**Kick-off: closed-loop stepper motor, NEMA 23**

Builders of small routers, engravers and dispensing machines want a stepper for screw and belt axes that reports lost steps. We need a two-phase closed-loop stepper motor with built-in position feedback, 50,000 a year.

**It must fit**
- NEMA 23 bracket: four 5 mm holes on a 47.14 mm square, pilot 38.1 × 1.6 mm. Some customers bolt from the motor side, so M4 cap heads (7 mm) must pass along the body.
- Couplings: 8 mm h6 shaft, 21 mm long, with a flat 15 mm long and 0.5 mm deep.
- Our drive: 24 to 48 V, 5 A a phase, 200 full steps and 4,000 counts a turn, 5 V differential signals.
- Our cables: 7 mm (power) and 6 mm (feedback).

**Limits**
- Body at most 57 mm square and 115 mm long behind the flange face. The cable exit may take 15 mm above one side, nothing behind.
- Mass at most 1.6 kg, without plugs and free cable.
- Rotor inertia at most 0.6 kg·cm².

**Performance**
- Holding torque at least 2.3 N·m at 5 A in both phases.
- Winding loss at most 25 W in that state, at 20 °C.
- Useful torque up to 1,200 rpm.
- Shaft load 75 N radial, 20 mm ahead of the flange. 15 N axial either way must not shift the shaft.
- Each cable withstands an 80 N pull.

**Duty and place**
Dry workshop, 10 to 40 °C, coarse dust (IP40). The motor sits on a metal bracket; the drive gives full current only at load peaks. Case at most 90 °C.

**Our shop**
We make small electric motors. The coil winder's needle needs a free path 1.5 mm wide, and our press dies cannot hold a web narrower than one and a half sheet thicknesses.

**Design reasoning**

**What the numbers ask for**

The drive fixes the step at 1.8°. With two phases, one step is a quarter of a rotor tooth pitch, so the rotor needs 360 / (4 × 1.8) = 50 teeth. The hard conflict is torque against length, inertia and heat inside a 57 mm square.

The worst shaft case is 75 N at 20 mm ahead of the flange, together with full torque. Feedback must keep its reading distance under 15 N either way.

**Three short magnet sets, not one long one**

A hybrid rotor has toothed steel cores on either side of a magnet magnetised along the axis, with the two cores half a tooth apart. One magnet between two 27 mm cores is the simplest rotor. But its face of about 650 mm² would have to feed 2,870 mm² of core surface. I split the rotor into three sets of 9 mm core, 2 mm magnet and 9 mm core. Each magnet then feeds 957 mm² on each side.

Three sets make 60 mm, inside a 65 mm stator stack. I estimate 2.6 N·m. Two sets would give about 1.7 N·m, which is too little; a fourth would bring the body to 124 mm, which is too long.

The rotor is 33.86 mm across in a 34 mm bore, a gap of 0.07 mm. The shaft is stainless steel 303, because a magnetic shaft would short the magnets. The cores are pressed on with 0.010 to 0.026 mm of interference. At the least that gives 0.010 / 12.5 × 200,000 × 0.85 / 2 = 68 MPa, which at a friction of 0.1 holds 15 N·m; a core needs 0.43 N·m.

**The stator is the housing**

A 2 mm sleeve round the stator would leave 1.5 mm of steel behind the slots at the 57 mm limit. Each 6 mm pole sends half its flux each way, so it wants about 3 mm. I leave the sleeve out, make the stator 56.4 mm square and get 3.2 mm. Fluted corners let the bolt heads pass.

Eight poles stand 45° apart, which is 6.25 tooth pitches, so each change of phase pulls the rotor a quarter tooth. Each pole carries six teeth. The sheets are 0.35 mm M270-35A, stamped and interlocked. Tooth tips are about 0.7 mm wide, above the dies' limit of 0.53 mm.

**Sixteen turns a pole**

Each phase has four coils of 16 turns in 0.75 mm wire. A mean turn is about 0.17 m, so 64 turns give 0.0172 × 10.8 / 0.442 = 0.42 Ω. Board and leads bring it to about 0.44 Ω, and the loss to 2 × 5² × 0.44 = 22 W. Twenty turns in the same copper area would raise it to 34 W.

Moulded nylon insulators line the slots from both ends, and the coils leave the needle its 1.5 mm path. Joining 16 coil ends by hand in every motor is too much labour. Each end is wrapped on a tinned brass pin instead, and a ring-shaped board links the pins. The board stands 1.9 mm clear of the end turns.

**Holding a 0.07 mm gap**

Both end caps are die-cast aluminium A380; milling them from bar would waste metal and machine time at this volume. Casting asks for draft and even walls. The faces that matter are turned after painting: each cap's bearing pocket and the spigot that centres it in the stator are cut in one chucking. Spigot play and coaxiality can put the pocket 0.026 mm off centre at most; the bearing's fit and C3 clearance add up to 0.025 mm. That the 0.02 mm left covers run-out, heat and bending isn't shown; that sum comes before release, and may call for tighter fits.

Four M3 × 80 screws clamp the caps. Holding torque puts 2.6 / 0.0295 = 88 N on their circle, which a friction of 0.1 carries with 220 N of clamp a screw, only 44 MPa in the thread.

**One bearing located, one sliding**

Fixing both bearings would leave no room for stack tolerance or for growth: the shaft lengthens about 0.06 mm over the bearings' span for 50 K. So the rear 6000 bearing sits between its pocket's floor and a circlip, and the front one slides against a wave washer that pushes 35 N rearward.

The 75 N load puts 75 × 101.2 / 73.6 = 103 N on the front bearing, rated for about 4,600 N. At the inner end of the output flat, taken as a 7.5 mm round, bending is 25 MPa and torsion 31 MPa, about 60 MPa combined. Doubled for the notch there, it is half this steel's fatigue strength of about 240 MPa.

**Reading the shaft**

A magnetic sensor would sit within 30 mm of a magnetised rotor and of coils whose field changes with current. I choose a reflective optical disc with 1,000 lines, which two channels turn into 4,000 counts. At a track radius of 13.5 mm the line pitch is 0.085 mm, which suits a bought 300-line-per-inch read head.

The reading gap is 1.0 mm. A shaft shoulder sets the disc and milled posts on the rear cap set the board, so nobody adjusts it. The circlip's 0.1 mm of play can reduce the gap to 0.9 mm; tolerances of posts and board have yet to be added and held against the read head's range.

**Cables out of the side**

Nothing may stand behind the motor, so a nylon hood on top of the rear end sends both cables forward. A split grommet grips the 7 and 6 mm jackets with two ribs each, which sink in 0.4 mm. Both halves come from one mould, and the hood's screws draw them shut. Cover, hood and grommet are injection-moulded in PA6-GF30.

**Bought parts**

Bearings, wave washer, circlip, screws, read head, and the code disc centred on its hub.

**Order of assembly**

1. Push the insulators into the stator, press in the pins, wind the coils, solder and varnish.
2. Solder the motor cable to the winding board, then the board to the pins.
3. Press the cores on the shaft with a magnet glued between each pair, grind the teeth as one, and press on the front bearing.
4. Fit rear bearing and circlip in the rear cap, then press in the rotor while a sleeve backs the inner ring.
5. Magnetise, slide the rotor into the stator, and add washer, front cap and tie screws.
6. Fit the lower grommet half, encoder board and code wheel, plug in the encoder cable and close the cover.
7. Lay in the cables, add the upper grommet half and screw down the hood. The label goes on last.

**Check against the brief**

- Bracket and coupling sizes, bolt-head room: met as drawn, with 1 mm beside a 7 mm head.
- Steps and counts: met, 200 and 4,000 a turn. The line driver for the 5 V differential signals isn't in the model yet; the encoder board needs one.
- Body: met, 56.5 of 57 mm over the label and 104 of 115 mm long. The hood stands 12.2 of 15 mm above one side.
- Mass: met, 1.33 of 1.6 kg with short leads: stator about 0.61, rotor with shaft 0.42, copper 0.09, the rest 0.21.
- Inertia: met by calculation, 0.52 of 0.6 kg·cm²: cores 0.46, magnets 0.04, the rest 0.02.
- Holding torque: 2.6 N·m estimated, to be tested.
- Winding loss: met by calculation, 22 of 25 W.
- Torque at 1,200 rpm: to be tested. At about 2 mH a phase has 2π × 1,000 × 0.002 = 12.6 Ω of reactance there and a back-EMF of about 2.6 / (5√2) × 126 = 46 V, so current and torque fall well below the holding values. The torque at 24 V must be worked out first; too little calls for fewer turns.
- Shaft loads: strength met; that the rotor clears the stator under 75 N awaits the gap's sum. Axially met: 15 N of pull stays below the 35 N preload, and a push goes to the pocket's floor.
- Cable pull: to be tested. On the smaller cable 80 N presses 14 mm² of rib shoulder, 5.7 MPa.
- IP40: to be tested. Joints are close but have no gasket, and the shaft has no seal.
- Case temperature: to be tested on a bracket.

The main weak spot is heat. At 5 A the wire carries 11 A/mm², and I estimate that constant full current in still air, without a bracket, would take the winding past its 130 °C class. How long the drive may hold it must be worked out and set before release. A pull above 35 N shifts the shaft 0.1 mm. The rotor should stay in the motor, since pulling it draws swarf into the gap.

design.py (build123d, millimetres) builds the pieces and their assembly, and ends with product, the parts list, where each made piece names the folder of its shop programs. Its other words: bodies: what moves as one, the first standing still; joins: how the copies of a body hold; joints: a tree, each at 0 in the pose drawn; after: joints that move first; flexible: thin and springy; order: each copy with the way it comes from, and how far; show: about six seconds of the product at work; in_place: wound, tied or threaded where it sits; yearly: how many are made in a year; spec: the ratings, loads, sizes and flows of such a product; harnesses: wires and cables with their ends, holds and runs, cut to length; tolerances: datums, sizes and fits that matter, by piece.

FILE: design.py
"""NEMA 23 closed-loop hybrid stepper motor: two phases, 1.8 degrees, 2.6 N m, 1000-line encoder."""
from math import asin, cos, degrees, radians, sin, tan

from build123d import *


# Pieces on the motor's axis are built along Z, which points to the rear; Y is up.
UP = (Align.CENTER, Align.CENTER, Align.MIN)
DOWN = (Align.CENTER, Align.CENTER, Align.MAX)
CAST_DRAFT, CORE_DRAFT, RECESS_DRAFT, MOULD_DRAFT, FINE_DRAFT = 1.5, 3, 10, 1, 0.5
CAST_R, MOULD_R = 0.8, 0.5
STOCK = 0.4  # on cast faces that are machined

# Body
FRAME = 56.4
HALF = FRAME / 2
FLUTE, FLUTE_R, FLUTE_EDGE_R = 19, 4.5, 2.5
FRONT_L, STACK_L, REAR_L, COVER_L = 10.5, 65, 12, 16.5
REAR_AT = FRONT_L + STACK_L
COVER_AT = REAR_AT + REAR_L
TIE_SIDE, COVER_SIDE, SCREW_OUT = 15.9, 16.1, 24.8
TIE_HOLES = [Vector(TIE_SIDE, SCREW_OUT).rotate(Axis.Z, a) for a in range(0, 360, 90)]
COVER_HOLES = [Vector(-COVER_SIDE, SCREW_OUT).rotate(Axis.Z, a) for a in range(0, 360, 90)]

# Screws, ISO 7045: thread, head diameter, head height
M3, M2_5 = 3, 2.5
PAN_HEAD = {M3: (5.6, 2.4), M2_5: (5, 2.1)}
TAPPING_HEAD = (4.8, 2.1)
M3_CLEAR, M2_5_CLEAR, M2_5_CORE = 3.4, 2.7, 2.05
TIE_L, COVER_SCREW_L, HOOD_SCREW_L, TAPPING_L, BOARD_SCREW_L, SET_SCREW_L = 80, 20, 8, 12, 6, 4
TIE_THREAD_L = 18

# Flange and pilot: NEMA 23
FLANGE_T, FLANGE_R = 5, 2
MOUNT_SQUARE, MOUNT_D = 47.14, 5
PILOT_D, PILOT_H = 38.1, 1.6
# Undercuts let a sharp bore seat flat on the face; they run out at the lathe tool's lead angle
PILOT_UNDERCUT, SPIGOT_UNDERCUT, UNDERCUT_SLOPE = 0.1, 0.2, 3
NOTCH_R, NOTCH_FLARE, NOTCH_DEPTH = 3.3, 12, 3
RECESS_D, RECESS_HUB_D, RECESS_DEPTH, RECESS_R, RIB_W = 32.8, 15.5, 1.4, 1.2, 2
FRONT_HOLE = 11

# Inside of both caps
BEARING_ID, BEARING_OD, BEARING_W = 10, 26, 8  # 6000-2Z, with C3 clearance for its tight seat
INNER_RING_OD, OUTER_RING_ID, BALL_D = 15.1, 15.7, 4.76
POCKET_D = BEARING_OD + 0.01  # the middle of H7
RELIEF_D, RELIEF_DEPTH = 20, 0.5  # clears the inner ring
SPIGOT_D, SPIGOT_H, COAXIAL = 33.99, 1.5, 0.022  # centres in the stator's bore
EDGE = 0.3
WELL, WELL_R, FRONT_WELL_DEPTH, CORING_D, CAP_WALL = 25.6, 1.5, 6, 47, 2.5  # room for the coil ends
FRONT_POCKET_DEPTH, REAR_POCKET_DEPTH = 8.5, 9.7
REAR_HOLE = 15  # passes the sleeve that backs the inner ring while the shaft is pressed in
# The rear bearing locates the rotor, between its pocket's floor and a circlip DIN 472 26 x 1.2
CLIP_T, CLIP_W, CLIP_LUG, CLIP_EYE, CLIP_GAP, CLIP_GROOVE_D, CLIP_GROOVE_W = 1.2, 2.8, 4.7, 2, 5.3, 27.2, 1.3
# The front bearing slides; its washer is 3.2 high when free and pushes 35 N, or 37 N with the end play taken up
WAVE_OD, WAVE_ID, WAVE_T, WAVE_H = 25.6, 21.4, 0.3, 1.6
WINDOW_W, WINDOW_SILL, WINDOW_FROM = 18, 18.5, 6.5  # for the motor leads
POST_D, POST_H, POST_CIRCLE = 6, 2.5, 42
POSTS = [Vector(POST_CIRCLE / 2, 0).rotate(Axis.Z, a) for a in (0, 180, 270)]
COVER_TAP_DEPTH, COVER_DRILL_DEPTH, HOOD_TAP_DEPTH = 7.5, 9, 6

# Stator lamination; SHOE and YOKE bound the slots, measured along a pole
BORE_D, AIR_GAP = 34, 0.07
POLES, POLE_W, SHOE, YOKE, SLOT_MOUTH = 8, 6, 19, 25, 2
POLE_TEETH, ROTOR_TEETH = 6, 50
TOOTH_PITCH = 360 / ROTOR_TEETH
GROOVE_R, GROOVE_DEPTH = 0.65, 0.9  # leaves teeth a third of the pitch wide, on stator and rotor

# Winding: four coils in series, with board and leads, give 0.44 ohm a phase
LINER_T, LINER_PLAY, LINER_L, LIP_W = 0.9, 0.05, 32.2, 13.3
RIM_IN, RIM_OUT, RIM_H, END_PLATE_T = 18.7, 25.1, 4.9, 1.2
TURNS, WIRE_D, PHASE_AMPS, PHASE_OHMS = 16, 0.75, 5, 0.44
COIL_INSET, COIL_BUILD, COIL_SIDE, COIL_EYE_R, NEEDLE_W = 1.25, 3.7, 4.8, 0.8, 1.5
COIL_OUT = (SHOE + YOKE) / 2
EYE_W, EYE_L = POLE_W + 2 * COIL_INSET, STACK_L + 2 * END_PLATE_T
TERMINAL_D, TERMINAL_L, TERMINAL_TIP, TERMINAL_OUT, TERMINAL_SIDE = 1, 6.4, 0.2, 18.85, 5.25
SOCKET_D, SOCKET_HOLE, SOCKET_DEPTH = 2.7, TERMINAL_D - 0.01, 2.8  # the crests of the terminal's knurl bite into it
STANDOFF_W, STANDOFF_H = 6, 6.8  # the board stands 1.9 clear of the end turns
RING_OD, RING_ID, RING_T, TERMINAL_HOLE = 49.2, 36.4, 1, 1.3  # winding board
LEAD_HOLE, LEAD_OUT, LEAD_PITCH = 1.1, 21.4, 6.5  # pitch in degrees
LEAD_HOLES = [Vector(0, LEAD_OUT).rotate(Axis.Z, (k - 1.5) * LEAD_PITCH) for k in range(4)]  # A+, A-, B+, B-
RING_AT = REAR_AT + STANDOFF_H

# Rotor: sets of core, magnet, core, with like poles where two sets meet
SETS, ROTOR_D, CORE_L, CORE_BORE = 3, BORE_D - 2 * AIR_GAP, 9, 12.5  # 25 coated sheets a core
MAGNET_OD, MAGNET_BORE, MAGNET_T = 31.5, 12.7, 2
STEP = TOOTH_PITCH / 4
SET_L = 2 * CORE_L + MAGNET_T
ROTOR_AT = FRONT_L + (STACK_L - SETS * SET_L) / 2
FRONT_BEARING_AT = FRONT_L - FRONT_POCKET_DEPTH + WAVE_H
REAR_BEARING_AT = REAR_AT + REAR_POCKET_DEPTH - BEARING_W

# Shaft: NEMA 23, 8 x 21
SHAFT_D, SHAFT_OUT, TIP_CHAMFER = 8, 21, 0.5
FLAT_L, FLAT_DEPTH, SHAFT_POSE = 15, 0.5, -15
SEAT_D, SEAT_FROM, SEAT_TO = 10.005, 3, 85.5  # k5 in the bearings
CORE_SEAT_D, CORE_LEAD, SHOULDER_D = CORE_BORE + 0.018, 1, 12.2  # its two shoulders set the bearings' span
NECK_D, NECK_FROM = 8, 88  # ends in the code wheel's shoulder
STUB_D, STUB_TO, STUB_FLAT_L = 5.99, 100.5, 5.5
RUN_OUT_W, RUN_OUT_DEPTH = 1.1, 0.2  # for the grinding wheel at each shoulder

# Reflective encoder
BOARD_D, BOARD_TOP, BOARD_T, BOARD_BORE = 49, 22, 1.6, 12
BOARD_AT = COVER_AT + POST_H
HEAD_SIZE, HEAD_GAP, TRACK_R = (3.4, 4, 1), 1, 13.5  # 1000 lines at 300 an inch
DISC_D, DISC_T = 30, 0.5  # sold on its hub, with the track centred on the bore
DISC_AT = BOARD_AT + BOARD_T + HEAD_SIZE[2] + HEAD_GAP
HUB_D, HUB_L, HUB_BORE, HUB_NOSE_D, HUB_NOSE_L = 14, 6, 6, 10, 1
STUB_FROM = DISC_AT + DISC_T - HUB_NOSE_L

# Encoder cover
SEAT_DEPTH, SEAT_MARGIN, CORNER_SIDE = 2.5, 3.6, 12
COVER_WALL, SEAT_WALL = 2, 1.5
COLUMN_MARGIN, BOSS_D, BOSS_DEPTH, PILOT_HOLE, PILOT_HOLE_DEPTH = 2.8, 5, 10, 2.2, 8.3
GATEWAY_W, GATEWAY_L = 16, 10.5  # notch under the hood

# Cable hood: X runs to the rear from its front face, Z is up
HOOD_L, HOOD_W, HOOD_H, HOOD_TOP_W = 25.5, 32, 12.2, 18
LEDGE_H, LEDGE_W, HOOD_CORNER, HOOD_CHAMFER = 5, 2.7, 5, 2.5
HOOD_SCREW_X, HOOD_SCREW_Y, HOOD_SEAT, SCALLOP_D = (4.5, 19.5), 12.3, 4.5, 5.4
HOOD_HOLES = [(x, y) for x in HOOD_SCREW_X for y in (-HOOD_SCREW_Y, HOOD_SCREW_Y)]
MOUTH_W, MOUTH_H, MOUTH_R = 15, 9, 3.5
CAP_FALL, COVER_FALL = REAR_L * tan(radians(CAST_DRAFT)), (HOOD_L - REAR_L) * tan(radians(MOULD_DRAFT))
HOOD_SKIRT = 0.5  # below Z = 0, trimmed to the slopes of cap and cover
HOOD_WALL, HOOD_BOSS_D, KEEPER_AT, KEEPER_T = 1.8, 7.6, 7.3, 1.2  # the grommet lies between front wall and keeper
GROMMET_W, GROMMET_L, GROMMET_CHAMFER, GROMMET_FLARE = 16.6, 5, 0.5, 0.2
GRIP_PITCH, GRIP_W, GRIP_BITE = 2.2, 0.6, 0.4  # two ribs round each jacket
GROMMET_AT, CABLE_H = (HOOD_WALL + KEEPER_AT) / 2, (HOOD_H - HOOD_WALL) / 2
STRIP_AT = 10  # where the jackets end
MOTOR_CABLE_D, MOTOR_CABLE_Y, ENCODER_CABLE_D, ENCODER_CABLE_Y = 7, -3.6, 6, 4.1

LABEL_L, LABEL_W, LABEL_R, LABEL_T, LABEL_AT = 41, 17, 1.5, 0.1, 44.5


def drafted(section, start, end, angle):
    """A section at z = start, drawn out to z = end; it narrows on the way by the draft angle."""
    with BuildPart() as body:
        extrude(Plane.XY.offset(start) * section, end - start, dir=(0, 0, 1))
    neutral = Plane((0, 0, start), z_dir=(0, 0, end - start))
    return [solid.draft(solid.faces().filter_by(Plane.XY, reverse=True), neutral, angle) for solid in body.solids()]


def edges_at(builder, z):
    return builder.edges().filter_by(Plane.XY).filter_by_position(Axis.Z, z - 0.01, z + 0.01)


def outline(inset=0):
    """The square with fluted corners that caps, stator and cover share."""
    half, flute = HALF - inset, FLUTE - inset
    with BuildSketch() as section:
        Rectangle(2 * half, 2 * flute)
        Rectangle(2 * flute, 2 * half)
        fillet(section.vertices().sort_by_distance((0, 0))[-8:], max(FLUTE_EDGE_R - inset, 1))
        fillet(section.vertices().sort_by_distance((0, 0))[:4], FLUTE_R + inset)
    return section.sketch


def disc(diameter):
    with BuildSketch() as section:
        Circle(diameter / 2)
    return section.sketch


def notch(radius, length):
    """A flared notch, open toward +X, whose round bottom touches the origin."""
    apex = radius - radius / sin(radians(NOTCH_FLARE))
    spread = (length - apex) * tan(radians(NOTCH_FLARE))
    with BuildSketch() as section:
        Polygon((apex, 0), (length, -spread), (length, spread), align=None)
        fillet(section.vertices().sort_by(Axis.X)[0], radius)
    return section.sketch


def octagon_ring(inner, outer):
    with BuildSketch() as ring:
        RegularPolygon(outer, POLES, major_radius=False, rotation=180 / POLES)
        RegularPolygon(inner, POLES, major_radius=False, rotation=180 / POLES, mode=Mode.SUBTRACT)
    return ring.sketch


def slots(inset=0):
    """The eight winding slots."""
    with BuildSketch() as section:
        add(octagon_ring(SHOE + inset, YOKE - inset))
        with PolarLocations(YOKE, POLES):
            Rectangle(YOKE, POLE_W + 2 * inset, mode=Mode.SUBTRACT)
    return section.sketch


def tube(outer, inner, length, edge=0):
    with BuildPart() as ring:
        Cylinder(outer / 2, length, align=UP)
        Hole(inner / 2)
        if edge:
            chamfer(ring.edges().filter_by(GeomType.CIRCLE), edge)
    return ring.part


def cap_core(well_depth, floor_depth, pocket_depth):
    """The rooms cast into a cap whose stator face is z = 0: a well for the coil ends, and the bearing pocket."""
    with BuildPart() as core:
        with BuildSketch(mode=Mode.PRIVATE) as well:
            RegularPolygon(WELL, POLES, major_radius=False, rotation=180 / POLES)
            fillet(well.vertices(), WELL_R)
        add(drafted(well.sketch, STOCK, -well_depth, CORE_DRAFT))
        if floor_depth > well_depth:
            add(drafted(disc(CORING_D), -well_depth, -floor_depth, RECESS_DRAFT))
        add(bearing_boss(floor_depth), mode=Mode.SUBTRACT)
        fillet(edges_at(core, -floor_depth), CAST_R)
        add(drafted(disc(POCKET_D - 2 * STOCK), SPIGOT_H, STOCK - pocket_depth, CORE_DRAFT))
        fillet(edges_at(core, STOCK - pocket_depth).sort_by(SortBy.LENGTH).filter_by(lambda e: e.is_closed)[0], CAST_R)
    return core.part


def bearing_boss(depth):
    return drafted(disc(SPIGOT_D + 2 * STOCK), SPIGOT_H, -depth, -CAST_DRAFT)


def undercut(radius, z):
    """(radius, z) from the sunken root of a spigot out to the face at z = 0."""
    return [(radius, z), (radius + abs(z) / tan(radians(UNDERCUT_SLOPE)), 0)]


def turned_seat(depth, shaft_hole):
    """What the lathe takes from a cap's inner side: stator face at z = 0, spigot, bearing pocket, shaft hole."""
    spigot, pocket, hole, top = SPIGOT_D / 2, POCKET_D / 2, shaft_hole / 2, SPIGOT_H
    with BuildPart() as cut:
        with BuildSketch(Plane.XZ):
            Polygon((0, 2 * top), (0, -2 * depth), (hole, -2 * depth), (hole, -depth - RELIEF_DEPTH),
                    (RELIEF_D / 2, -depth - RELIEF_DEPTH), (RELIEF_D / 2, -depth), (pocket, -depth),
                    (pocket, top - EDGE), (pocket + EDGE, top), (spigot - EDGE, top), (spigot, top - EDGE),
                    *undercut(spigot, -SPIGOT_UNDERCUT), (FRAME, 0), (FRAME, 2 * top), align=None)
        revolve(axis=Axis.Z)
    return cut.part


def front_cap_casting():
    with BuildPart() as cap:
        with BuildSketch(mode=Mode.PRIVATE) as flange:
            RectangleRounded(FRAME, FRAME, FLANGE_R)
        add(drafted(flange.sketch, FLANGE_T, -STOCK, CAST_DRAFT))
        add(drafted(outline(), FLANGE_T, FRONT_L + STOCK, CAST_DRAFT))
        add(drafted(disc(PILOT_D + 2 * STOCK), 0, -PILOT_H, CORE_DRAFT))

        # Four recesses between diagonal ribs in the pilot
        with BuildSketch(mode=Mode.PRIVATE) as recesses:
            Circle(RECESS_D / 2)
            Circle(RECESS_HUB_D / 2, mode=Mode.SUBTRACT)
            Rectangle(PILOT_D, RIB_W, mode=Mode.SUBTRACT)
            Rectangle(RIB_W, PILOT_D, mode=Mode.SUBTRACT)
            fillet(recesses.vertices(), RECESS_R)
        add(drafted(recesses.sketch.rotate(Axis.Z, 45), -PILOT_H, RECESS_DEPTH - PILOT_H, RECESS_DRAFT), mode=Mode.SUBTRACT)
        fillet(edges_at(cap, RECESS_DEPTH - PILOT_H), CAST_R)

        # Notches for the tie screws' heads
        with BuildSketch(mode=Mode.PRIVATE) as mouth, Locations(TIE_HOLES[0] - (0, NOTCH_R)):
            add(notch(NOTCH_R, 3 * NOTCH_R), rotation=90)
        with BuildPart(mode=Mode.PRIVATE) as seat:
            add(drafted(mouth.sketch, NOTCH_DEPTH, -PILOT_H, -CORE_DRAFT))
            fillet(edges_at(seat, NOTCH_DEPTH), NOTCH_R - PAN_HEAD[M3][0] / 2)
        with PolarLocations(0, 4):
            add(seat.part, mode=Mode.SUBTRACT)

        with Locations((0, 0, FRONT_L)):
            add(bearing_boss(0))
            add(cap_core(FRONT_WELL_DEPTH, FRONT_L - CAP_WALL, FRONT_POCKET_DEPTH), mode=Mode.SUBTRACT)
    return cap.part


def make_front_cap():
    with BuildPart() as cap:
        add(front_cap_casting())
        with BuildSketch(Plane.XZ):
            pilot = PILOT_D / 2
            Polygon((pilot - EDGE, -PILOT_H), (pilot, EDGE - PILOT_H), *undercut(pilot, PILOT_UNDERCUT), (FRAME, 0), (FRAME, -PILOT_H), align=None)
        revolve(axis=Axis.Z, mode=Mode.SUBTRACT)
        with Locations((0, 0, FRONT_L)):
            add(turned_seat(FRONT_POCKET_DEPTH, FRONT_HOLE), mode=Mode.SUBTRACT)
        with GridLocations(MOUNT_SQUARE, MOUNT_SQUARE, 2, 2):
            Hole(MOUNT_D / 2)
        with Locations(TIE_HOLES):
            Hole(M3_CLEAR / 2)
    return cap.part


def lead_window():
    """The opening through the rear cap's back and top."""
    with BuildSketch() as window:
        with Locations((0, HALF)):
            RectangleRounded(WINDOW_W, 2 * (HALF - WINDOW_SILL), WELL_R)
    return drafted(window.sketch, WINDOW_FROM, REAR_L + POST_H, -CORE_DRAFT)


def rear_cap_casting():
    with BuildPart() as cap:
        add(drafted(outline(), -STOCK, REAR_L, CAST_DRAFT))
        chamfer(edges_at(cap, REAR_L), EDGE)
        with Locations(Rot(180, 0, 0)):
            add(bearing_boss(0))
            add(cap_core(REAR_L - CAP_WALL, REAR_L - CAP_WALL, REAR_POCKET_DEPTH), mode=Mode.SUBTRACT)
        with Locations(POSTS):
            add(drafted(disc(POST_D), REAR_L, REAR_L + POST_H + STOCK, CORE_DRAFT))
        add(lead_window(), mode=Mode.SUBTRACT)
    return cap.part


def make_rear_cap():
    with BuildPart() as cap:
        add(rear_cap_casting())
        with Locations(Rot(180, 0, 0)):
            add(turned_seat(REAR_POCKET_DEPTH, REAR_HOLE), mode=Mode.SUBTRACT)
        with Locations((0, 0, REAR_POCKET_DEPTH - BEARING_W)):
            Cylinder(CLIP_GROOVE_D / 2, CLIP_GROOVE_W, align=DOWN, mode=Mode.SUBTRACT)
        split(bisect_by=Plane.XY.offset(REAR_L + POST_H), keep=Keep.BOTTOM)  # the posts are milled to height
        with Locations(TIE_HOLES):
            Hole(M3 / 2)
        with Locations(POSTS):
            Hole(M2_5 / 2)
        with Locations((0, 0, REAR_L)), Locations(COVER_HOLES):
            Hole(M2_5 / 2, COVER_TAP_DEPTH)
            Hole(M2_5_CORE / 2, COVER_DRILL_DEPTH)
        with Locations(Plane.ZX.offset(HALF)), Locations(HOOD_HOLES[:2]):
            Hole(M2_5 / 2, HOOD_TAP_DEPTH)
    return cap.part


def make_stator(bore=BORE_D):
    with BuildPart() as stator:
        with BuildSketch():
            add(outline())
            Circle(bore / 2, mode=Mode.SUBTRACT)
            add(slots(), mode=Mode.SUBTRACT)
            with PolarLocations(SHOE, POLES, 180 / POLES):
                Rectangle(YOKE - SHOE, SLOT_MOUTH, mode=Mode.SUBTRACT)
            span = (POLE_TEETH - 2) * TOOTH_PITCH
            with PolarLocations(0, POLES), PolarLocations(BORE_D / 2 + GROOVE_DEPTH, POLE_TEETH - 1, -span / 2, span, endpoint=True):
                add(notch(GROOVE_R, 2 * GROOVE_DEPTH), rotation=180, mode=Mode.SUBTRACT)
            with Locations(TIE_HOLES):
                Circle(M3_CLEAR / 2, mode=Mode.SUBTRACT)
        extrude(amount=STACK_L)
    return stator.part


def liner_rooms():
    """The insides of an insulator's eight slot liners."""
    return drafted(slots(LINER_PLAY + LINER_T), END_PLATE_T, -LINER_L, FINE_DRAFT)


def terminal_places():
    """Two on each pole, from the top one on."""
    return [Vector(side, TERMINAL_OUT).rotate(Axis.Z, k * 360 / POLES) for k in range(POLES) for side in (TERMINAL_SIDE, -TERMINAL_SIDE)]


def make_insulator():
    """Lies on the stack's end at z = 0; its liners reach to the stack's middle."""
    with BuildPart() as insulator:
        wall = LINER_PLAY + LINER_T
        add(drafted(octagon_ring(RIM_IN, RIM_OUT), 0, RIM_H, FINE_DRAFT))
        add(drafted(octagon_ring(SHOE + wall, YOKE - wall), END_PLATE_T, RIM_H, -FINE_DRAFT), mode=Mode.SUBTRACT)
        add(drafted(slots(LINER_PLAY), 0, -LINER_L, FINE_DRAFT))
        add(liner_rooms(), mode=Mode.SUBTRACT)
        # The wire turns over rounded edges
        fillet(edges_at(insulator, END_PLATE_T).group_by(SortBy.LENGTH, tol_digits=2)[0], COIL_EYE_R)
        # Slits for the winding needle
        with BuildSketch(mode=Mode.PRIVATE) as slits:
            add(octagon_ring(RIM_IN - 1, COIL_OUT))
            with PolarLocations(YOKE, POLES):
                Rectangle(YOKE, LIP_W, mode=Mode.SUBTRACT)
        for end in (RIM_H, -LINER_L):
            add(drafted(slits.sketch, 0, end, -FINE_DRAFT), mode=Mode.SUBTRACT)
        # Each lip carries a stand-off for the winding board between two terminal sockets; the front insulator's stay empty
        with BuildSketch(mode=Mode.PRIVATE) as standoffs:
            with PolarLocations(SHOE, POLES):
                Rectangle(YOKE - SHOE, STANDOFF_W)
            add(Sketch(insulator.faces().group_by(Axis.Z)[-1]), mode=Mode.INTERSECT)
        add(drafted(standoffs.sketch, RIM_H, STANDOFF_H, FINE_DRAFT))
        with Locations(terminal_places()):
            add(drafted(disc(SOCKET_D), 0, RIM_H, FINE_DRAFT))
            with Locations((0, 0, RIM_H)):
                Hole(SOCKET_HOLE / 2, SOCKET_DEPTH)
    return insulator.part


def make_coil():
    """Wound about Y; drawn as the room that its turns fill"""
    with BuildPart() as coil:
        with BuildSketch(Plane.XZ):
            RectangleRounded(EYE_W + 2 * COIL_SIDE, EYE_L + 2 * COIL_BUILD, COIL_EYE_R + COIL_BUILD)
            RectangleRounded(EYE_W, EYE_L, COIL_EYE_R, mode=Mode.SUBTRACT)
        extrude(amount=(YOKE - SHOE) / 2 - COIL_INSET, both=True)
        # Its sides widen toward the yoke, and leave the needle a way down the middle of each slot
        with Locations((0, -COIL_OUT)), PolarLocations(YOKE, POLES, 180 / POLES):
            Box(YOKE, NEEDLE_W, 2 * EYE_L, mode=Mode.SUBTRACT)
        # Each end of the wire rises from the coil and takes one turn round its terminal, on top of the socket
        reach = COIL_OUT - TERMINAL_OUT
        with Locations((0, 0, STACK_L / 2 + RIM_H + WIRE_D)), GridLocations(2 * TERMINAL_SIDE, 0, 2, 1):
            Box(WIRE_D, WIRE_D, COIL_BUILD, align=DOWN)
            Box(WIRE_D, reach, WIRE_D, align=(Align.CENTER, Align.MAX, Align.MAX))
            with Locations((0, -reach)):
                Cylinder(TERMINAL_D / 2 + WIRE_D, WIRE_D, align=DOWN)
                Hole(TERMINAL_D / 2)
    return coil.part


def make_coil_terminal():
    with BuildPart() as terminal:
        Cylinder(TERMINAL_D / 2, TERMINAL_L, align=UP)
        chamfer(terminal.edges().filter_by(GeomType.CIRCLE), TERMINAL_TIP)
    return terminal.part


def make_winding_board():
    with BuildPart() as board:
        add(tube(RING_OD, RING_ID, RING_T))
        with Locations(terminal_places()):
            Hole(TERMINAL_HOLE / 2)
        with Locations(LEAD_HOLES):
            Hole(LEAD_HOLE / 2)
    return board.part


def shaft_lengths():
    """(radius, z) of output end, core seat, rear end and stub; a shoulder parts each from the next, and cones lead the fits on."""
    nose, seat, shoulder, core, neck, stub = (d / 2 for d in (SHAFT_D, SEAT_D, SHOULDER_D, CORE_SEAT_D, NECK_D, STUB_D))
    front, rear = FRONT_BEARING_AT + BEARING_W, REAR_BEARING_AT
    return [[(nose - TIP_CHAMFER, -SHAFT_OUT), (nose, TIP_CHAMFER - SHAFT_OUT), (nose, 0), (seat, SEAT_FROM), (seat, front)],
            [(shoulder, front), (core, front + CORE_LEAD), (core, rear - CORE_LEAD), (shoulder, rear)],
            [(seat, rear), (seat, SEAT_TO), (neck, NECK_FROM), (neck, STUB_FROM)],
            [(stub, STUB_FROM), (stub, STUB_TO - TIP_CHAMFER), (stub - TIP_CHAMFER, STUB_TO)]]


def make_shaft():
    with BuildPart() as shaft:
        output, core_seat, rear, stub = shaft_lengths()
        with BuildSketch(Plane.XZ):
            Polygon((0, -SHAFT_OUT), *output, *core_seat, *rear, *stub, (0, STUB_TO), align=None)
            for root, side in ((output[-1], Align.MAX), (rear[0], Align.MIN), (stub[0], Align.MIN)):
                with Locations(root):
                    Rectangle(2 * RUN_OUT_DEPTH, RUN_OUT_W, align=(Align.CENTER, side), mode=Mode.SUBTRACT)
        revolve(axis=Axis.Z)
        with Locations((0, SHAFT_D - FLAT_DEPTH, -SHAFT_OUT)):
            Box(SHAFT_D, SHAFT_D, FLAT_L, align=UP, mode=Mode.SUBTRACT)
        with Locations((0, STUB_D - FLAT_DEPTH, STUB_TO)):
            Box(STUB_D, STUB_D, STUB_FLAT_L, align=DOWN, mode=Mode.SUBTRACT)
    return shaft.part


def make_rotor_core(bore_stock=0, tip_stock=0):
    with BuildPart() as core:
        with BuildSketch():
            Circle(ROTOR_D / 2 + tip_stock)
            Circle(CORE_BORE / 2 - bore_stock, mode=Mode.SUBTRACT)
            with PolarLocations(ROTOR_D / 2 - GROOVE_DEPTH, ROTOR_TEETH):
                add(notch(GROOVE_R, 2 * GROOVE_DEPTH), mode=Mode.SUBTRACT)
        extrude(amount=CORE_L)
    return core.part


def make_magnet():
    return tube(MAGNET_OD, MAGNET_BORE, MAGNET_T, EDGE)


def make_inner_ring():
    with BuildPart() as ring:
        add(tube(INNER_RING_OD, BEARING_ID, BEARING_W))
        with Locations((0, 0, BEARING_W / 2)):
            Torus((BEARING_ID + BEARING_OD) / 4, BALL_D / 2 + 0.03, mode=Mode.SUBTRACT)  # raceway
    return ring.part


def make_outer_ring():
    with BuildPart() as ring:
        add(tube(BEARING_OD, OUTER_RING_ID, BEARING_W))
        chamfer(ring.edges().filter_by(GeomType.CIRCLE).group_by(SortBy.RADIUS)[-1], EDGE)
        with Locations((0, 0, BEARING_W / 2)):
            Torus((BEARING_ID + BEARING_OD) / 4, BALL_D / 2)  # the row of balls
    return ring.part


def make_wave_washer():
    rise = (WAVE_H - WAVE_T) / 2
    turns = [radians(a) for a in range(0, 360, 10)]
    rims = [Edge.make_spline([(d / 2 * cos(a), d / 2 * sin(a), rise + rise * cos(3 * a)) for a in turns], periodic=True)
            for d in (WAVE_ID, WAVE_OD)]
    with BuildPart() as washer:
        extrude(Face.make_surface_from_curves(*rims), WAVE_T, dir=(0, 0, 1))
    return washer.part


def make_circlip():
    """Drawn sprung into its groove; the ring thins toward its two lugs."""
    outer = CLIP_GROOVE_D / 2
    reach, across = outer - CLIP_LUG + CLIP_EYE, CLIP_GAP / 2 + CLIP_EYE
    turn = asin(across / reach)
    with BuildPart() as clip:
        with BuildSketch() as flat:
            Circle(outer + CLIP_W)
            with Locations((0, -0.2 * CLIP_W)):
                Circle(outer - 0.8 * CLIP_W, mode=Mode.SUBTRACT)
            with Locations(Rot(0, 0, degrees(turn))), Locations((-CLIP_GAP / 4, -outer)):
                Rectangle(2 * CLIP_EYE + CLIP_GAP / 2, 2 * CLIP_LUG)
            mirror(about=Plane.YZ)
            Circle(outer, mode=Mode.INTERSECT)
            Rectangle(CLIP_GAP, 2 * outer, align=(Align.CENTER, Align.MAX), mode=Mode.SUBTRACT)
            fillet(flat.vertices(), 0.2 * CLIP_W)
            with Locations((0, -reach * cos(turn))), GridLocations(2 * across, 0, 2, 1):
                Circle(CLIP_EYE / 2, mode=Mode.SUBTRACT)
        extrude(amount=CLIP_T)
    return clip.part


def make_encoder_board():
    with BuildPart() as board:
        with BuildSketch():
            Circle(BOARD_D / 2)
            split(bisect_by=Plane.ZX.offset(BOARD_TOP), keep=Keep.BOTTOM)
        extrude(amount=BOARD_T)
        Hole(BOARD_BORE / 2)
        with Locations(POSTS):
            Hole(M2_5_CLEAR / 2)
    return board.part


def make_read_head():
    with BuildPart() as head:
        Box(*HEAD_SIZE, align=UP)
    return head.part


def make_code_disc():
    return tube(DISC_D, HUB_NOSE_D, DISC_T)  # its 1000 reflecting lines are not drawn


def make_disc_hub():
    """The disc lies on the shoulder at z = 0."""
    with BuildPart() as hub:
        Cylinder(HUB_D / 2, HUB_L, align=UP)
        Cylinder(HUB_NOSE_D / 2, HUB_NOSE_L, align=DOWN)
        chamfer(edges_at(hub, -HUB_NOSE_L), EDGE)
        Hole(HUB_BORE / 2)
        with Locations(Plane.ZX.offset(HUB_D / 2)), Locations((HUB_L / 2, 0)):
            Hole(M3 / 2, HUB_D / 2)
    return hub.part


def cover_corners(margin):
    """The four corners of the cover that lie within a margin of its screws."""
    with BuildSketch() as corners:
        with PolarLocations(0, 4), Locations(COVER_HOLES[0] + (margin, -margin)):
            RectangleRounded(CORNER_SIDE, CORNER_SIDE, margin, align=(Align.MAX, Align.MIN))
    return corners.sketch


def cover_room():
    with BuildPart() as room:
        floor = COVER_L - COVER_WALL
        add(drafted(outline(COVER_WALL), 0, floor, MOULD_DRAFT))
        fillet(edges_at(room, floor), MOULD_R)
        add(drafted(cover_corners(COLUMN_MARGIN), 0, floor, -MOULD_DRAFT), mode=Mode.SUBTRACT)
        add(drafted(cover_corners(SEAT_MARGIN + SEAT_WALL), floor - SEAT_DEPTH, floor, -MOULD_DRAFT), mode=Mode.SUBTRACT)
        # Bosses for the hood's rear screws
        with BuildSketch(mode=Mode.PRIVATE) as bosses:
            with Locations((0, HALF)), GridLocations(2 * HOOD_SCREW_Y, 0, 2, 1):
                SlotOverall(2 * BOSS_DEPTH, BOSS_D, rotation=90)
        add(drafted(bosses.sketch, HOOD_SCREW_X[1] - REAR_L - BOSS_D / 2, floor, -FINE_DRAFT), mode=Mode.SUBTRACT)
    return room.part


def cover_gateway():
    with BuildSketch() as gateway:
        with Locations((0, HALF)):
            Rectangle(GATEWAY_W, 4 * COVER_WALL)
    return drafted(gateway.sketch, 0, GATEWAY_L, CORE_DRAFT)


def cover_pilots():
    """Blind holes for the thread-forming screws, which keep their crumbs from the code disc."""
    with BuildPart() as pilots:
        with Locations(Plane.ZX.offset(HALF)), Locations((-REAR_L, 0)), Locations(HOOD_HOLES[2:]):
            add(drafted(disc(PILOT_HOLE), 0, -PILOT_HOLE_DEPTH, FINE_DRAFT))
    return pilots.part


def cover_screw_holes():
    with BuildSketch() as holes:
        with Locations(COVER_HOLES):
            Circle(M2_5_CLEAR / 2)
    return drafted(holes.sketch, COVER_L - SEAT_DEPTH, 0, -FINE_DRAFT)


def make_encoder_cover():
    with BuildPart() as cover:
        add(drafted(outline(), 0, COVER_L, MOULD_DRAFT))
        add(drafted(cover_corners(SEAT_MARGIN), COVER_L - SEAT_DEPTH, COVER_L, -MOULD_DRAFT), mode=Mode.SUBTRACT)
        for cut in (cover_room(), cover_gateway(), cover_pilots(), cover_screw_holes()):
            add(cut, mode=Mode.SUBTRACT)
    return cover.part


def hood_bed(reach=FRAME):
    """What the hood's sole lies on: rear cap and cover, which fall away by their draft."""
    with BuildPart() as bed:
        with BuildSketch(Plane.XZ):
            Polygon((-reach, -reach), (reach, -reach), (reach, -COVER_FALL), (HOOD_L, -COVER_FALL), (REAR_L - EDGE, 0),
                    (REAR_L - 2 * EDGE, -CAP_FALL), (0, 0), (-reach, 0), align=None)
        extrude(amount=reach, both=True)
    return bed.part


def hood_body(inset=0):
    """The hood's outside or, inset by its wall, its inside."""
    with BuildPart() as body:
        with BuildSketch(mode=Mode.PRIVATE) as plan:
            Rectangle(HOOD_L, HOOD_W, align=(Align.MIN, Align.CENTER))
            chamfer(plan.vertices().group_by(Axis.X)[-1], HOOD_CORNER)
            if inset:
                offset(amount=-inset, kind=Kind.INTERSECTION)
        add(drafted(plan.sketch, -HOOD_SKIRT, HOOD_H, MOULD_DRAFT))
        with BuildSketch(Plane.YZ):
            side = [(HOOD_W, -HOOD_H), (HOOD_W, LEDGE_H), (HOOD_W / 2 - LEDGE_W, LEDGE_H), (HOOD_TOP_W / 2, HOOD_H)]
            Polygon(*side, *[(-y, z) for y, z in reversed(side)], align=None)
            if inset:
                offset(amount=-inset, kind=Kind.INTERSECTION)
        extrude(amount=HOOD_L, mode=Mode.INTERSECT)
        split(bisect_by=Plane((HOOD_L - HOOD_CHAMFER, 0, HOOD_H), z_dir=(1, 0, 1)).offset(-inset), keep=Keep.BOTTOM)
        if inset:
            fillet(body.edges() - edges_at(body, -HOOD_SKIRT), MOULD_R)
    return body.part


def hood_room():
    with BuildPart() as room:
        add(hood_body(HOOD_WALL))
        with BuildSketch(mode=Mode.PRIVATE) as bosses:
            with Locations(HOOD_HOLES[2:]):
                Circle(HOOD_BOSS_D / 2)
            # Square front bosses and the keeper wall between them box the grommet in
            with GridLocations(0, 2 * HOOD_SCREW_Y, 1, 2):
                Rectangle(2 * (KEEPER_AT + KEEPER_T), HOOD_BOSS_D)
            with Locations((KEEPER_AT + KEEPER_T / 2, 0)):
                Rectangle(KEEPER_T, HOOD_W)
        add(drafted(bosses.sketch, -HOOD_SKIRT, HOOD_H, -MOULD_DRAFT), mode=Mode.SUBTRACT)
    return room.part


def hood_mouth():
    """The cables' arch through front wall and keeper."""
    with BuildPart() as mouth:
        with BuildSketch(Plane.YZ) as arch, Locations((0, -HOOD_SKIRT)):
            Trapezoid(MOUTH_W, MOUTH_H + HOOD_SKIRT, 90 - MOULD_DRAFT, align=(Align.CENTER, Align.MIN))
            fillet(arch.vertices().group_by(Axis.Y)[-1], MOUTH_R)
        extrude(amount=KEEPER_AT + 2 * KEEPER_T)
        add(hood_body(), mode=Mode.INTERSECT)
    return mouth.part


def make_cable_hood():
    with BuildPart() as hood:
        add(hood_body())
        add([hood_room(), hood_mouth(), hood_bed()], mode=Mode.SUBTRACT)
        with Locations(HOOD_HOLES):
            add(drafted(disc(SCALLOP_D), HOOD_SEAT, HOOD_H, -MOULD_DRAFT), mode=Mode.SUBTRACT)
            add(drafted(disc(M2_5_CLEAR), -HOOD_SKIRT, HOOD_SEAT, -MOULD_DRAFT), mode=Mode.SUBTRACT)
    return hood.part


def grommet_bores():
    """The cables' ways along X: flared at both ends, with two ribs that sink into the jacket."""
    with BuildPart() as bores:
        for y, diameter in ((MOTOR_CABLE_Y, MOTOR_CABLE_D), (ENCODER_CABLE_Y, ENCODER_CABLE_D)):
            end, radius = GROMMET_L / 2, diameter / 2
            side = [(end, 0), (end, radius + GROMMET_FLARE), (end - 3 * GROMMET_FLARE, radius)]
            with BuildSketch(), Locations((0, y)):
                Polygon(*side, *[(-x, r) for x, r in reversed(side)], align=None)
                with Locations((0, radius)), GridLocations(GRIP_PITCH, 0, 2, 1):
                    Trapezoid(GRIP_W + GRIP_BITE, GRIP_BITE, 65, rotation=180, align=(Align.CENTER, Align.MIN), mode=Mode.SUBTRACT)
            revolve(axis=Axis((0, y, 0), (1, 0, 0)))
    return bores.part


def make_grommet():
    """One half of the split strain relief, parted at z = 0. The jackets hold the halves apart until the hood's screws draw them shut."""
    with BuildPart() as grommet:
        with BuildSketch(mode=Mode.PRIVATE) as plan:
            Rectangle(GROMMET_L, GROMMET_W)
        add(drafted(plan.sketch, 0, CABLE_H, MOULD_DRAFT))
        chamfer(edges_at(grommet, CABLE_H), GROMMET_CHAMFER)
        add(grommet_bores(), mode=Mode.SUBTRACT)
    return grommet.part


def make_label():
    with BuildPart() as label:
        with BuildSketch():
            RectangleRounded(LABEL_L, LABEL_W, LABEL_R)
        extrude(amount=LABEL_T)
    return label.part


def make_screw(thread, length, tapping=False):
    """Pan head with a cross recess."""
    head_d, head_h = TAPPING_HEAD if tapping else PAN_HEAD[thread]
    tip_d, tip_l = (0.2 * thread, 0.8 * thread) if tapping else (0.76 * thread, 0.12 * thread)
    with BuildPart() as screw:
        with BuildSketch(Plane.XZ) as profile:
            Polygon((0, -length), (tip_d / 2, -length), (thread / 2, tip_l - length), (thread / 2, 0),
                    (head_d / 2, 0), (head_d / 2, head_h), (0, head_h), align=None)
            fillet(profile.vertices().group_by(Axis.Y)[-1].sort_by(Axis.X)[-1], 0.6 * head_h)
        revolve(axis=Axis.Z)
        for plane in (Plane.XZ, Plane.YZ):
            with BuildSketch(plane), Locations((0, head_h)):
                Trapezoid(thread, 0.5 * thread, 55, rotation=180, align=(Align.CENTER, Align.MIN))
            extrude(amount=0.12 * thread, both=True, mode=Mode.SUBTRACT)
    return screw.part


def make_set_screw():
    with BuildPart() as screw:
        Cylinder(M3 / 2, SET_SCREW_L, align=DOWN)
        chamfer(edges_at(screw, -SET_SCREW_L), 0.35)
        with BuildSketch():
            RegularPolygon(M3 / 4, 6, major_radius=False)
        extrude(amount=-M3 / 2, mode=Mode.SUBTRACT)
    return screw.part


def at(x, turn=0):
    """A place on the motor's axis, x behind the flange."""
    return Plane.YZ.location * Pos(0, HALF, x) * Rot(0, 0, turn)

if __name__ == "__main__":
    flip, hood = Rot(180, 0, 0), Pos(REAR_AT, 0, FRAME)
    insulator, coil, core, magnet, grommet = make_insulator(), make_coil(), make_rotor_core(), make_magnet(), make_grommet()
    terminal, inner_ring, outer_ring = make_coil_terminal(), make_inner_ring(), make_outer_ring()
    tie_screw, cover_screw, board_screw = make_screw(M3, TIE_L), make_screw(M2_5, COVER_SCREW_L), make_screw(M2_5, BOARD_SCREW_L)
    hood_screw, tapping_screw = make_screw(M2_5, HOOD_SCREW_L), make_screw(M2_5, TAPPING_L, tapping=True)
    # South cores stand half a tooth from north cores; a toothed jig holds them so, and stops them at their distance from the front shoulder
    cores = [(k * SET_L + side * (CORE_L + MAGNET_T), (k + side) % 2 * TOOTH_PITCH / 2) for k in range(SETS) for side in (0, 1)]
    hub = at(DISC_AT + DISC_T, SHAFT_POSE)
    assembly = Compound(children=[
        at(0) * make_front_cap(),  # Front cap-1
        at(FRONT_L) * make_stator(),  # Stator-1
        at(REAR_AT) * make_rear_cap(),  # Rear cap-1
        *[at(NOTCH_DEPTH) * Pos(p) * flip * tie_screw for p in TIE_HOLES],  # Tie screw
        at(FRONT_L) * flip * insulator,  # Insulator-1
        at(REAR_AT) * insulator,  # Insulator-2
        *[at(FRONT_L + STACK_L / 2, k * 360 / POLES) * Pos(0, COIL_OUT) * coil for k in range(POLES)],  # Coil
        *[at(REAR_AT + RIM_H - SOCKET_DEPTH) * Pos(p) * terminal for p in terminal_places()],  # Coil terminal
        at(RING_AT) * make_winding_board(),  # Winding board-1
        at(0, SHAFT_POSE) * make_shaft(),  # Shaft-1
        *[at(ROTOR_AT + x, SHAFT_POSE + turn) * core for x, turn in cores],  # Rotor core
        *[at(ROTOR_AT + CORE_L + k * SET_L) * magnet for k in range(SETS)],  # Magnet
        *[at(x) * inner_ring for x in (FRONT_BEARING_AT, REAR_BEARING_AT)],  # Bearing inner ring
        *[at(x) * outer_ring for x in (FRONT_BEARING_AT, REAR_BEARING_AT)],  # Bearing outer ring
        at(FRONT_BEARING_AT - WAVE_H) * make_wave_washer(),  # Wave washer-1
        at(REAR_BEARING_AT - CLIP_T) * make_circlip(),  # Circlip-1
        at(BOARD_AT) * make_encoder_board(),  # Encoder board-1
        at(BOARD_AT + BOARD_T) * Pos(TRACK_R, 0) * make_read_head(),  # Read head-1
        *[at(BOARD_AT + BOARD_T) * Pos(p) * board_screw for p in POSTS],  # Board screw
        at(DISC_AT) * make_code_disc(),  # Code disc-1
        hub * make_disc_hub(),  # Disc hub-1
        hub * Pos(0, STUB_D / 2 - FLAT_DEPTH + SET_SCREW_L, HUB_L / 2) * Rot(-90, 0, 0) * make_set_screw(),  # Set screw-1
        at(COVER_AT) * make_encoder_cover(),  # Encoder cover-1
        *[at(COVER_AT + COVER_L - SEAT_DEPTH) * Pos(p) * cover_screw for p in COVER_HOLES],  # Cover screw
        *[hood * Pos(GROMMET_AT, 0, CABLE_H) * Rot(0, turn, 0) * grommet for turn in (180, 0)],  # Grommet
        hood * make_cable_hood(),  # Cable hood-1
        *[hood * Pos(x, y, HOOD_SEAT) * hood_screw for x, y in HOOD_HOLES[:2]],  # Hood screw
        *[hood * Pos(x, y, HOOD_SEAT) * tapping_screw for x, y in HOOD_HOLES[2:]],  # Tapping screw
        Pos(LABEL_AT, -HALF, HALF) * Rot(90, 0, 0) * make_label(),  # Label-1
    ])


def copies(name, count):
    return [f"{name}-{k + 1}" for k in range(count)]


def put(names, way, travel):
    return {"put": [names] if isinstance(names, str) else names, "from": way, "travel": travel}


FRONT, REAR, ABOVE = [-1, 0, 0], [1, 0, 0], [0, 0, 1]
COILS, TERMINALS, CORES = copies("Coil", POLES), copies("Coil terminal", 2 * POLES), copies("Rotor core", 2 * SETS)
ROTOR_STACK = [name for k in range(SETS) for name in (CORES[2 * k], f"Magnet-{k + 1}", CORES[2 * k + 1])]
BEARING = f"deep-groove ball bearing 6000-2Z C3, {BEARING_ID} x {BEARING_OD} x {BEARING_W}"
CODE_WHEEL = "reflective code wheel 30 mm, 1000 photo-etched lines on mirror aluminium, centred on its set-screw hub, bore 6"
MOTOR_LEADS = [("A_POS", "black"), ("A_NEG", "red"), ("B_POS", "yellow"), ("B_NEG", "green")]
ENCODER_LEADS = [("EB+", "yellow"), ("EB-", "green"), ("EA-", "blue"), ("EA+", "black"), ("+5V", "red"), ("GND", "white"),
                 ("SCREEN", "grey")]  # the screen's sleeved drain wire


def harness(board, kind, diameter, y, leads, size, amps, inside, outside, rise):
    """A cable that the grommet grips; stripped behind it, its cores go on to a board.
    inside, outside: free lengths; rise: (x, z) along its way up."""
    # The rest of the lead and the plug that is fitted to it last are left off
    z = FRAME + CABLE_H
    *way, end = [[x, y, height] for x, height in rise]
    return {
        "ends": {"board": {"board": board, "ref": "J1"},
                 "strip": {"by": "strip", "at": [REAR_AT + STRIP_AT, y, z], "along": FRONT},
                 "drive": {"by": "open", "at": end, "out": [a - b for a, b in zip(way[-1], end)]}},
        "holds": {"grip": {"by": "Grommet-2", "at": [REAR_AT + GROMMET_AT, y, z], "along": FRONT, "after": "Grommet-2"}},
        "runs": [["board", inside, [BOARD_AT, y / 2, FRAME + 1], "strip"],
                 ["strip", STRIP_AT - GROMMET_AT, "grip", outside, *way, "drive"]],
        "wires": [[net, f"board.{pin}", f"strip.{pin}", f"{size} {colour}", amps] for pin, (net, colour) in enumerate(leads, 1)],
        "cables": [{"kind": kind, "d": diameter, "from": "strip", "to": "drive", "amps": amps}]}


def band(diameter, z, size, **more):
    """The limits of a round face on a piece's axis."""
    return {"at": [0, 0, z], "d": diameter, "size": size, **more}


def cap_limits(face, inward, *more):
    """A cap's spigot and pocket centre the rotor in its air gap. face: z of the stator face; inward: the way to the stator."""
    spigot, pocket = face + inward * SPIGOT_H / 2, face - inward * BEARING_W / 2
    return {"datums": [[0, -(WELL + HALF) / 2, face], [POCKET_D / 2, 0, pocket], [TIE_SIDE, SCREW_OUT, pocket]],
            "features": [band(POCKET_D, pocket, "JS6", position=COAXIAL), band(SPIGOT_D, spigot, "js6", position=COAXIAL), *more]}


product = {
    "name": "NEMA 23 closed-loop stepper motor",
    "yearly": 50000,
    "pieces": {
        "Front cap": {"folder": "front_cap", "material": "aluminium A380", "finish": "black paint"},  # its turned faces are bright
        "Stator": {"folder": "stator", "material": "electrical steel M270-35A", "finish": "black paint"},
        "Rear cap": {"folder": "rear_cap", "material": "aluminium A380", "finish": "black paint"},
        "Insulator": {"folder": "insulator", "material": "PA6-GF30 V0", "finish": "white plastic"},
        "Coil": {"folder": "coil", "material": "copper winding", "finish": "copper"},
        "Coil terminal": {"folder": "coil_terminal", "material": "brass C260", "finish": "tin"},
        "Winding board": {"folder": "winding_board", "material": "FR4", "finish": "green plastic"},
        "Shaft": {"folder": "shaft", "material": "stainless steel 303", "finish": "stainless steel"},
        "Rotor core": {"folder": "rotor_core", "material": "electrical steel M270-35A", "finish": "bright steel"},
        "Magnet": {"folder": "magnet", "material": "magnet NdFeB", "finish": "nickel"},
        "Encoder board": {"folder": "encoder_board", "material": "FR4", "finish": "green plastic"},
        "Encoder cover": {"folder": "encoder_cover", "material": "PA6-GF30", "finish": "black plastic"},
        "Grommet": {"folder": "grommet", "material": "PA6-GF30", "finish": "black plastic"},
        "Cable hood": {"folder": "cable_hood", "material": "PA6-GF30", "finish": "black plastic"},
        "Label": {"folder": "label", "material": "polyester film", "finish": "#ececec plastic"},
        "Bearing inner ring": {"bought": BEARING, "material": "bearing steel 100Cr6", "finish": "bright steel", "grams": 5},
        "Bearing outer ring": {"bought": BEARING, "material": "bearing steel 100Cr6", "finish": "bright steel", "grams": 14},
        "Wave washer": {"bought": "wave spring washer for bearing 6000, 25.6 x 21.4 x 0.3, 40 N", "material": "spring steel",
                        "finish": "bright steel", "grams": 0.365, "flexible": True},
        "Circlip": {"bought": "bore circlip DIN 472 26 x 1.2, groove 27.2 x 1.3", "material": "spring steel",
                    "finish": "blackened spring steel", "grams": 1.6},
        "Code disc": {"bought": CODE_WHEEL, "material": "aluminium", "finish": "chrome", "grams": 0.85},
        "Disc hub": {"bought": CODE_WHEEL, "material": "aluminium", "finish": "aluminium", "grams": 2.1,
                     "threads": [{"male": False, "d": M3, "pitch": 0.5, "from": [0, HUB_D / 2, HUB_L / 2], "to": [0, HUB_BORE / 2, HUB_L / 2]}]},
        "Read head": {"bought": "reflective optical encoder chip, two channels, 300 lines an inch, 5 V 0.15 W, to 115 C",
                      "material": "epoxy moulding compound", "finish": "black plastic", "grams": 0.03},
        "Tie screw": {"bought": f"long motor screw M3 x {TIE_L}, pan head, cross recess", "material": "bolt steel 23MnB4",
                      "finish": "blackened steel", "grams": 4.5,
                      "threads": [{"male": True, "d": M3, "pitch": 0.5, "from": [0, 0, TIE_THREAD_L - TIE_L], "to": [0, 0, -TIE_L]}]},
        "Cover screw": {"bought": f"ISO7045 M2.5x{COVER_SCREW_L}", "finish": "blackened steel"},
        "Hood screw": {"bought": f"ISO7045 M2.5x{HOOD_SCREW_L}", "finish": "blackened steel"},
        "Tapping screw": {"bought": f"TAPPING 2.5x{TAPPING_L}", "finish": "blackened steel"},
        "Board screw": {"bought": f"ISO7045 M2.5x{BOARD_SCREW_L}"},
        "Set screw": {"bought": f"ISO4026 M3x{SET_SCREW_L}"},
    },
    "tolerances": {
        "Front cap": cap_limits(FRONT_L, 1, band(PILOT_D, -PILOT_H / 2, "h8")),
        "Rear cap": cap_limits(0, -1),
        "Stator": {"features": [band(BORE_D, STACK_L / 2, "H5")]},
        "Rotor core": {"features": [band(CORE_BORE, CORE_L / 2, "JS5"), band(ROTOR_D, CORE_L / 2, "h5")]},
        "Shaft": {"features": [band(SHAFT_D, (FLAT_L - SHAFT_OUT) / 2, "h6"), band(CORE_SEAT_D, ROTOR_AT + SET_L, "js5"),
                               *[band(SEAT_D, z + BEARING_W / 2, [-0.004, 0.002]) for z in (FRONT_BEARING_AT, REAR_BEARING_AT)]]},
    },
    "bodies": {
        "frame": ["Stator-1"],
        "rotor": ["Shaft-1", *ROTOR_STACK, *copies("Bearing inner ring", 2), "Disc hub-1", "Code disc-1", "Set screw-1"],
    },
    "joins": [
        *[[name, "Shaft-1", "press"] for name in CORES + copies("Bearing inner ring", 2)],
        *[[f"Magnet-{k // 2 + 1}", name, "glue"] for k, name in enumerate(CORES)],
        *[[name, "Insulator-2", "glue"] for name in COILS],  # varnish, which bonds each coil to both insulators
        *[[name, "Insulator-2", "press"] for name in TERMINALS],
        *[[name, other, "solder"] for k, name in enumerate(TERMINALS) for other in (COILS[k // 2], "Winding board-1")],
        ["Read head-1", "Encoder board-1", "solder"],
        ["Circlip-1", "Rear cap-1", "snap"],
        ["Label-1", "Stator-1", "glue"],
        *[[name, "Rear cap-1", "glue"] for name in copies("Tie screw", 4) + copies("Board screw", 3) + copies("Cover screw", 4) + copies("Hood screw", 2)],
        ["Set screw-1", "Disc hub-1", "glue"],
    ],
    "joints": [{"name": "shaft", "type": "hinge", "on": "frame", "moves": "rotor", "at": [0, 0, HALF], "axis": REAR}],
    "order": [
        {"group": "bare rotor", "steps": [{"put": ["Shaft-1"]}, *[put(name, REAR, 100) for name in ROTOR_STACK]]},
        # The bare rotor's teeth are ground as one, running on its bearing seats; then it is washed and rust-proofed
        {"group": "rotor", "steps": [{"put": ["@bare rotor"]}, put(["Bearing inner ring-1", "Bearing outer ring-1"], FRONT, 40)]},
        {"group": "rear end", "steps": [
            {"put": ["Rear cap-1"]},
            put(["Bearing inner ring-2", "Bearing outer ring-2"], FRONT, 20),
            put("Circlip-1", FRONT, 10),
            put("@rotor", FRONT, 35)]},
        {"group": "reader", "steps": [{"put": ["Encoder board-1"]}, put("Read head-1", REAR, 10)]},
        # The motor cable is soldered to the loose board, and its ends are clipped to 0.8
        {"group": "lead board", "steps": [{"put": ["Winding board-1"]}]},
        {"put": ["Stator-1"]},
        put("Insulator-1", FRONT, 45),
        put("Insulator-2", REAR, 45),
        put(TERMINALS, REAR, 15),
        {"put": COILS, "in_place": "wound"},
        put("@lead board", REAR, 15),
        put("@rear end", REAR, 110),  # magnetised just before; the motor cable is led through the cap's window
        put("Wave washer-1", FRONT, 30),
        put("Front cap-1", FRONT, 45),
        put(copies("Tie screw", 4), FRONT, 110),
        put("Grommet-1", ABOVE, 20),
        put("@reader", REAR, 20),
        put(copies("Board screw", 3), REAR, 20),
        put(["Disc hub-1", "Code disc-1"], REAR, 20),  # home on the shaft's shoulder, which sets the read gap
        put("Set screw-1", [0, -sin(radians(SHAFT_POSE)), cos(radians(SHAFT_POSE))], 35),
        put("Encoder cover-1", REAR, 25),
        put(copies("Cover screw", 4), REAR, 30),
        put("Grommet-2", ABOVE, 20),
        put("Cable hood-1", ABOVE, 20),
        put(copies("Hood screw", 2) + copies("Tapping screw", 2), ABOVE, 25),
        put("Label-1", [0, -1, 0], 10),
    ],
    "harnesses": [
        {"name": "Motor cable", "after": "Winding board-1",
         **harness("Winding board-1", "4x0.5 cable", MOTOR_CABLE_D, MOTOR_CABLE_Y, MOTOR_LEADS, "0.5 mm2", PHASE_AMPS,
                   inside=20, outside=75, rise=[(55, 63.5), (39.5, 80), (27.5, 104)])},
        {"name": "Encoder cable", "after": "Set screw-1",
         **harness("Encoder board-1", "6x0.14 screened cable", ENCODER_CABLE_D, ENCODER_CABLE_Y, ENCODER_LEADS, "0.14 mm2", 0.1,
                   inside=16, outside=63, rise=[(57.5, 65), (45, 80), (37.5, 99)])},
    ],
    "show": [*[{"move": {"shaft": k * STEP}, "seconds": 0.2} for k in range(1, 6)],
             {"move": {"shaft": 90}, "seconds": 0.7}, {"move": {"shaft": 180}, "seconds": 0.7},
             {"move": {"shaft": 720}, "seconds": 1.8, "steady": True}, {"move": {"shaft": 0}, "seconds": 2}],
    "spec": {
        "size": [SHAFT_OUT + COVER_AT + COVER_L, FRAME, None],
        "grams": 1330,  # with the leads as drawn
        # The drive's supply, and the windings' loss at rated current, which a closed-loop drive gives at peaks of load
        "volts": 36, "watts": 2 * PHASE_AMPS ** 2 * PHASE_OHMS,
        "mates": [["Front cap-1", "NEMA 23 motor"]],
        "loads": [{"joint": "shaft", "newton_metres": 2.6},
                  {"on": "Shaft-1", "newtons": 75, "way": [0, 0, -1], "at": [1 - SHAFT_OUT, 0, HALF]}],
    },
}
